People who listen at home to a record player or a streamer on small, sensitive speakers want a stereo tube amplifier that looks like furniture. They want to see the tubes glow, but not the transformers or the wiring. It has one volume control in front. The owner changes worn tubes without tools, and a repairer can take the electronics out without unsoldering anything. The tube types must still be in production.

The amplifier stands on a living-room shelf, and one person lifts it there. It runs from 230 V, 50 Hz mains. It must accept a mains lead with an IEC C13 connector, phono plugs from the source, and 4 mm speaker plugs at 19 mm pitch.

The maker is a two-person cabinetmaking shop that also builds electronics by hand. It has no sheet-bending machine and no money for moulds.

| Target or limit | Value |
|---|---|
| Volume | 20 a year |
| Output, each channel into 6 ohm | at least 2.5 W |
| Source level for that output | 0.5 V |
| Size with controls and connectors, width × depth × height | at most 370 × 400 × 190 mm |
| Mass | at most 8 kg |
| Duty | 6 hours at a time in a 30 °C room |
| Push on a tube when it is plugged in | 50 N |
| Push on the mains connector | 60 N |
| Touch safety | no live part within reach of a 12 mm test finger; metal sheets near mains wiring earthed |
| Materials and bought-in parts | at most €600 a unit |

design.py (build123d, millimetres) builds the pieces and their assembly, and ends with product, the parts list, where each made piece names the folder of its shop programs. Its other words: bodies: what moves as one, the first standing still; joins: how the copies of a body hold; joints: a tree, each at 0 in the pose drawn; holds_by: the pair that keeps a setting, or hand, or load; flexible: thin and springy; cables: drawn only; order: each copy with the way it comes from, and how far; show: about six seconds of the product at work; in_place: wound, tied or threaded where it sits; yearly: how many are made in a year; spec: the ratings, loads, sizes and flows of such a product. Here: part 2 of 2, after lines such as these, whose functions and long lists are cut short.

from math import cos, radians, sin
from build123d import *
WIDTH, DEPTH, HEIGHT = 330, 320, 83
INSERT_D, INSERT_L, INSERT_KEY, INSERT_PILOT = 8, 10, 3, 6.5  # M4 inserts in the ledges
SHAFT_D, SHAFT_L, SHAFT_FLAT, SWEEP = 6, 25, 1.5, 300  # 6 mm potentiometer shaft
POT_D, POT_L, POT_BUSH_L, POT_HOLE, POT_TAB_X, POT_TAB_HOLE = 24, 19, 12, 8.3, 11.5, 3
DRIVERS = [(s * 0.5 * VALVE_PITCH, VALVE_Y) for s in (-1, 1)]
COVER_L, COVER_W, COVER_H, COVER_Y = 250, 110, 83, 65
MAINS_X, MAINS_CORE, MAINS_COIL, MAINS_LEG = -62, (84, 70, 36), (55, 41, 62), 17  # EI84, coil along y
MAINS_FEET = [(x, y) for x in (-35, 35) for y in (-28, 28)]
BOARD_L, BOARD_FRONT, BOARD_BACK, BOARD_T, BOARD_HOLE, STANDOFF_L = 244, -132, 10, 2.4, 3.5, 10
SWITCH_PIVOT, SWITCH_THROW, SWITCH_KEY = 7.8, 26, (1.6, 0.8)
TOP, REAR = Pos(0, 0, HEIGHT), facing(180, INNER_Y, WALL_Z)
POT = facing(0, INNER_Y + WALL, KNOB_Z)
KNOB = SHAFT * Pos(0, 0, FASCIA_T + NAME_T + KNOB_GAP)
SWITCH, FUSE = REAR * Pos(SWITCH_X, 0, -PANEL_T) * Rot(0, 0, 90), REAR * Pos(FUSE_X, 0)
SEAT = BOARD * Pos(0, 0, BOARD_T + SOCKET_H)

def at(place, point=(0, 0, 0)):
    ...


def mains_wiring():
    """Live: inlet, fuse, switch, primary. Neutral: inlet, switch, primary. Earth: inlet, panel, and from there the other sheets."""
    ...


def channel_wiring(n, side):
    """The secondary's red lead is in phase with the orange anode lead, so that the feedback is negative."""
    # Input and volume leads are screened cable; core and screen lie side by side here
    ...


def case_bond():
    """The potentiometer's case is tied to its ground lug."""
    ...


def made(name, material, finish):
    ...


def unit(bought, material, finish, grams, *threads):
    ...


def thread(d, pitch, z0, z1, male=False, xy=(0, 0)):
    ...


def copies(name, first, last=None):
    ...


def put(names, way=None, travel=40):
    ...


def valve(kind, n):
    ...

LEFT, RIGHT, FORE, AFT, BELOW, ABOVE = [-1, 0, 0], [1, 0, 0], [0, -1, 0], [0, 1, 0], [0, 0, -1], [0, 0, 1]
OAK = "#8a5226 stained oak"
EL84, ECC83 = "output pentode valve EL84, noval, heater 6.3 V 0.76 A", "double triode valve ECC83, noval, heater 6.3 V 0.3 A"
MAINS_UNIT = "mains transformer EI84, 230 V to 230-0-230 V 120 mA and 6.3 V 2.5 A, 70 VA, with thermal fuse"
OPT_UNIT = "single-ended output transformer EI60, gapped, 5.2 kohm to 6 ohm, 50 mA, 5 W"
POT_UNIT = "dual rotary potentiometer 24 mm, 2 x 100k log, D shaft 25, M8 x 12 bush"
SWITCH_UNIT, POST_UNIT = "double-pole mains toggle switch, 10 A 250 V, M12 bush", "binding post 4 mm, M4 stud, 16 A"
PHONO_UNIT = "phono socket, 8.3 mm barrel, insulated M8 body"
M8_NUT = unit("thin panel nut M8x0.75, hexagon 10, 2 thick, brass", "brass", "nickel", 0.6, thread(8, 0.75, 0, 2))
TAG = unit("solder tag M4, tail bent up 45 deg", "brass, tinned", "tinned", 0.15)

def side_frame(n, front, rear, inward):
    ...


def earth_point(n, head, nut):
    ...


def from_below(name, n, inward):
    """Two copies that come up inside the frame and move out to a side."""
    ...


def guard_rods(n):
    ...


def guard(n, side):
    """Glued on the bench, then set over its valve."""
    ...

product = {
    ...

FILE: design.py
    "pieces": {
        **{name: piece for oak in ("Post", "Front wall", "Rear wall", "Side wall", "Fascia", "Cover top", "Cover end", "Cover front", "Cover back")
           for name, piece in made(oak, "oak", OAK).items()},
        **made("Ledge", "oak", "oak"),
        **made("Batten", "oak", "oak"),

        **made("Top plate", "aluminium 5052-H32", "gloss black paint"),  # powder on top and edges; the underside is bare for earth contact
        **made("Nameplate", "aluminium 5052-H32", "aluminium"),
        **made("Connector panel", "aluminium 5052-H32", "aluminium"),
        **made("Bottom cover", "galvanised steel DX51D", "zinc steel"),
        **made("Cover pillar", "aluminium 6061-T6", "aluminium"),
        **made("Guard cap", "aluminium 5052-H32", "aluminium"),
        **made("Guard ring", "aluminium 5052-H32", "aluminium"),
        **made("Guard rod", "stainless steel 304", "stainless steel"),
        **made("Guard foot", "stainless steel 304", "stainless steel"),
        **made("Knob", "acetal (POM)", "black plastic"),
        **made("Circuit board", "FR4", "green"),
        **{f"{kind} valve{part}": unit(name, material, finish, grams) for kind, name in (("Output", EL84), ("Driver", ECC83))
           for part, material, finish, grams in (("", "glass", "clear", 8), (" electrodes", "nickel", "#6a6d68 steel", 5), (" getter", "barium", "chrome", 0.1), (" mica", "mica", "white", 0.2))},
        "Valve socket": unit("noval B9A valve socket, ceramic, for circuit boards", "ceramic", "white", 9),
        "Mains transformer": unit(MAINS_UNIT, "silicon steel", "blackened steel", 1250, *[thread(4, 0.7, 0, MAINS_LEG - 2, xy=p) for p in MAINS_FEET]),
        "Mains transformer winding": unit(MAINS_UNIT, "copper, taped", "#d9c27a plastic", 450),
        "Output transformer": unit(OPT_UNIT, "silicon steel", "zinc steel", 480),
        "Output transformer winding": unit(OPT_UNIT, "copper, taped", "#d9c27a plastic", 170),
        "Potentiometer": unit(POT_UNIT, "zinc steel", "zinc steel", 34, thread(8, 0.75, 1, POT_BUSH_L, True)),
        "Potentiometer shaft": unit(POT_UNIT, "aluminium", "aluminium", 2),
        "Mains inlet": unit("IEC appliance inlet C14, 10 A, screwed, 4.8 mm tabs", "pa6", "black plastic", 12),
        "Mains switch": unit(SWITCH_UNIT, "thermoset plastic", "black plastic", 24, thread(12, 1, 0.5, 12, True)),
        "Mains switch lever": unit(SWITCH_UNIT, "brass", "chrome", 5.5),
        "Fuse holder": unit("panel fuse holder M12, 250 V, with 5 x 20 fuse T 630 mA", "bakelite", "black plastic", 8, thread(12, 1, 0, -12, True)),
        "Phono socket": unit(PHONO_UNIT, "pa6", "white plastic", 1, thread(8, 0.75, 0, -9, True)),
        "Phono socket barrel": unit(PHONO_UNIT, "brass", "gold", 3),  # the centre contact and its insulator are left off
        "Speaker post": unit(POST_UNIT, "brass", "gold", 15, thread(4, 0.7, -2, -20, True)),
        "Red collar": unit(POST_UNIT, "pa6", "red plastic", 0.5),
        "Black collar": unit(POST_UNIT, "pa6", "black plastic", 0.5),
        "Insulating washer": unit("nylon washer 4.1 x 12 x 2", "pa6", "black plastic", 0.2),
        "Grommet": {**unit("rubber grommet for a 12 mm hole, 12 x 8, 3 mm panel", "rubber", "black rubber", 1), "flexible": True},
        "Standoff": unit("brass hexagon spacer M3 x 10, tapped through", "brass", "brass", 1.8, thread(3, 0.5, 0, STANDOFF_L)),
        "Panel nut": unit("thin panel nut M12x1, hexagon 14, 2 thick, brass", "brass", "nickel", 1.1, thread(12, 1, 0, 2)),
        "Toothed washer": unit("toothed lock washer DIN 6798 A M4", "steel", "zinc steel", 0.1),
        "Board washer": unit("toothed lock washer DIN 6798 A M3", "steel", "zinc steel", 0.05),
        "Cable clip": {**unit("nylon P-clip 6 mm, 10 wide, M4, black", "pa6", "black plastic", 0.6), "flexible": True},
        "Cable tie": {**unit("cable tie 2.5 x 100, nylon, 80 N", "pa66", "white plastic", 0.1), "flexible": True},
        "Supply tie": {**unit("cable tie 2.5 x 160, nylon, 80 N", "pa66", "white plastic", 0.1), "flexible": True},
        "Ledge insert": unit("screw-in wood insert M4, 8 x 10, hexagon socket", "zinc alloy", "zinc", 0.7,
                             thread(4, 0.7, -INSERT_L, -INSERT_KEY), thread(INSERT_D, -2.5, 0, -INSERT_L, True)),
        "Receptacle": unit("crimp push-on receptacle 6.3 x 0.8, fully insulated, red", "brass, tinned", "red plastic", 1),
        "Dowel": unit("wood dowel 6 x 25, beech, fluted", "beech", "beech", 0.5),
        "Guard sleeve": {**unit("silicone tube 2 x 4, cut 3 long", "silicone rubber", "black rubber", 0.03), "flexible": True},
        "Potentiometer nut": M8_NUT, "Phono nut": M8_NUT, "Speaker tag": TAG, "Earth tag": TAG,
        **{name: {"bought": size, "finish": "stainless steel"} for name, size in {
            "Plate bolt": "ISO4762 M4x16", "Washer": "ISO7089 M4", "Set screw": "ISO4026 M3x8",
            "Standoff screw": "ISO10642 M3x8",  # set with thread lock, which is left off
            "Board screw": "ISO7045 M3x6", "Chassis screw": "ISO7045 M4x12", "Transformer nut": "ISO10511 M4",
            "Cover screw": "ISO7045 M4x16", "Panel screw": "TAPPING 2.9x9.5", "Bottom screw": "TAPPING 2.9x16", "Inlet screw": "ISO10642 M3x12",
            "Inlet nut": "ISO10511 M3", "Speaker nut": "ISO4032 M4", "Clip screw": "TAPPING 3.5x16"}.items()},
        "Earth stud": {"bought": "ISO7045 M4x12", "finish": "zinc steel"}, "Earth nut": {"bought": "ISO10511 M4", "finish": "zinc steel"}},
    "bodies": {"frame": [], "knob": ["Knob-1", "Potentiometer shaft-1", "Set screw-1"], "lever": ["Mains switch lever-1"]},
    "joins": [
        *[[wall, f"Post-{n}", "glue"] for wall, ends in (("Front wall-1", (1, 2)), ("Side wall-2", (2, 3)), ("Rear wall-1", (3, 4)), ("Side wall-1", (4, 1))) for n in ends],
        *[[f"{strip}-{n}", f"Side wall-{n}", "glue"] for strip in ("Ledge", "Batten") for n in (1, 2)],
        ["Fascia-1", "Front wall-1", "glue"], ["Nameplate-1", "Fascia-1", "glue"],
        *[[side, other, "glue"] for side in ("Cover front-1", "Cover back-1") for other in ("Cover top-1", "Cover end-1", "Cover end-2")],
        *[[f"Dowel-{n}", f"Cover end-{n}", "glue"] for n in (1, 2)],
        *[[rod, f"Guard {sheet}-{n}", "glue"] for n in (1, 2) for sheet in ("cap", "ring") for rod in guard_rods(n)],
        *[[f"Guard sleeve-{n}", other, "press"] for n in range(1, 5) for other in (f"Guard foot-{n}", "Top plate-1")],
        *[[socket_, "Circuit board-1", "solder"] for socket_ in copies("Valve socket", 4)],
        *[[receptacle_, "Mains switch-1", "press"] for receptacle_ in copies("Receptacle", 2)],
        *[[pins, socket_, "press"] for pins, socket_ in zip(copies("Output valve electrodes", 2) + copies("Driver valve electrodes", 2), copies("Valve socket", 4))]],
    "joints": [  # end stops, wiper friction and the toggle's spring are inside the bought units
        {"name": "volume", "type": "hinge", "on": "frame", "moves": "knob", "at": tuple(at(POT)), "axis": AFT, "range": [0, SWEEP], "holds_by": ["Potentiometer-1", "Potentiometer shaft-1"]},
        {"name": "power", "type": "hinge", "on": "frame", "moves": "lever", "at": tuple(at(SWITCH, (0, 0, SWITCH_PIVOT))), "axis": RIGHT, "range": [0, SWITCH_THROW],
         "holds_by": ["Mains switch-1", "Mains switch lever-1"]}],
    "cables": [*mains_wiring(), *channel_wiring(0, "L"), *channel_wiring(1, "R"), case_bond()],
    "order": [
        *side_frame(1, 1, 4, RIGHT), put(["Front wall-1", "Rear wall-1"], RIGHT),

        {"group": "right side", "steps": side_frame(2, 2, 3, LEFT)}, put("@right side", RIGHT),  # clamped upside down, so that all tops lie flush
        put(copies("Ledge insert", 4), ABOVE), put("Fascia-1", FORE),
        # Potentiometer and connectors get their leads on the bench; nothing is soldered in the case
        put(["Potentiometer-1", "Potentiometer shaft-1"], AFT), put("Nameplate-1", FORE), put("Potentiometer nut-1", FORE),
        {"group": "connectors", "steps": [
            put("Connector panel-1"), put("Mains inlet-1", AFT), put(copies("Inlet screw", 2), AFT), put(copies("Inlet nut", 2), FORE),
            {"put": ["Mains switch-1", "Mains switch lever-1"], "path": [[0, -12.5, 0], [0, -26, 6]]},
            {"put": ["Panel nut-1"], "path": [[0, 10.5, 0], [0, 26, -6]]}, put("Fuse holder-1", AFT, 50), put("Panel nut-2", FORE, 50),
            put(copies("Phono socket", 2) + copies("Phono socket barrel", 2), AFT), put(copies("Phono nut", 2), FORE),
            put(copies("Speaker post", 4) + copies("Red collar", 2) + copies("Black collar", 2), AFT),
            *[put(copies(name, 4), FORE) for name in ("Insulating washer", "Speaker nut", "Speaker tag")], put(copies("Speaker nut", 5, 8), FORE),
            *earth_point(1, AFT, FORE), *earth_point(2, AFT, FORE)]},
        put("@connectors", FORE, 60), put(copies("Panel screw", 6), FORE),
        {"group": "board", "steps": [put("Circuit board-1"), put(copies("Valve socket", 4), ABOVE)]},
        {"group": "chassis", "steps": [
            put("Top plate-1"), put(copies("Grommet", 6), ABOVE),
            put(copies("Standoff", 8), BELOW), put(copies("Standoff screw", 8), ABOVE),
            put(["Mains transformer-1", "Mains transformer winding-1"], ABOVE), put(copies("Output transformer", 2) + copies("Output transformer winding", 2), ABOVE),
            put("Cover pillar-1", ABOVE), put(copies("Toothed washer", 5, 13), BELOW), put(copies("Chassis screw", 9), BELOW), put(copies("Transformer nut", 4), ABOVE, 60),
            put("@board", BELOW), put(copies("Board washer", 8), BELOW), put(copies("Board screw", 8), BELOW)]},
        put("@chassis", ABOVE, 80), put(copies("Washer", 4), ABOVE), put(copies("Plate bolt", 4), ABOVE),
        # The speaker and volume terminals, one earth tag and two receptacles join the chassis to the case's leads, all from below
        *earth_point(3, ABOVE, BELOW), put(copies("Receptacle", 2), FORE),
        *[from_below(name, n + i, inward) for i, inward in ((0, 22), (2, -22)) for name, n in (("Cable clip", 1), ("Washer", 6), ("Clip screw", 1))],
        # Each tie is ratcheted shut on its wires, which alone hold it
        {"put": ["Supply tie-1", *copies("Cable tie", 7)], "in_place": "tied"},
        {"group": "bottom", "steps": [put("Bottom cover-1"), *earth_point(4, BELOW, ABOVE)]}, put("@bottom", BELOW), put(copies("Bottom screw", 6), BELOW),
        {"group": "cover", "steps": [put("Cover top-1"), put("Cover front-1", FORE), put("Cover back-1", AFT), put("Cover end-1", LEFT), put("Cover end-2", RIGHT), put(copies("Dowel", 2), BELOW)]},
        put("@cover", ABOVE, 90), put("Washer-5", ABOVE), put("Cover screw-1", ABOVE), put("Knob-1", FORE), put("Set screw-1", tuple(at(KNOB, (1, 0, 0)) - at(KNOB)), 15),
        *[put(valve(kind, n), ABOVE) for kind in ("Output", "Driver") for n in (1, 2)],
        *guard(1, "left"), *guard(2, "right")],
    "show": [{"move": {"power": SWITCH_THROW}, "seconds": 0.8}, {"light": True, "seconds": 1.2}, {"move": {"volume": 240}, "seconds": 2.5}, {"move": {"volume": 100}, "seconds": 1.5}],
    "spec": {"volts": 230, "watts": 55, "size": [WIDTH, None, HEIGHT + COVER_H], "grams": 6900,
             "loads": [{"on": "Valve socket-3", "newtons": 50, "way": BELOW, "at": tuple(at(SEAT, DRIVERS[0]))},
                       {"on": "Mains inlet-1", "newtons": 60, "way": FORE, "at": tuple(at(REAR))}],
             "hot": {f"{kind} valve-{n}": celsius for kind, celsius in (("Output", 180), ("Driver", 70)) for n in (1, 2)}},  # the glass; anodes run hotter and pins cooler
}
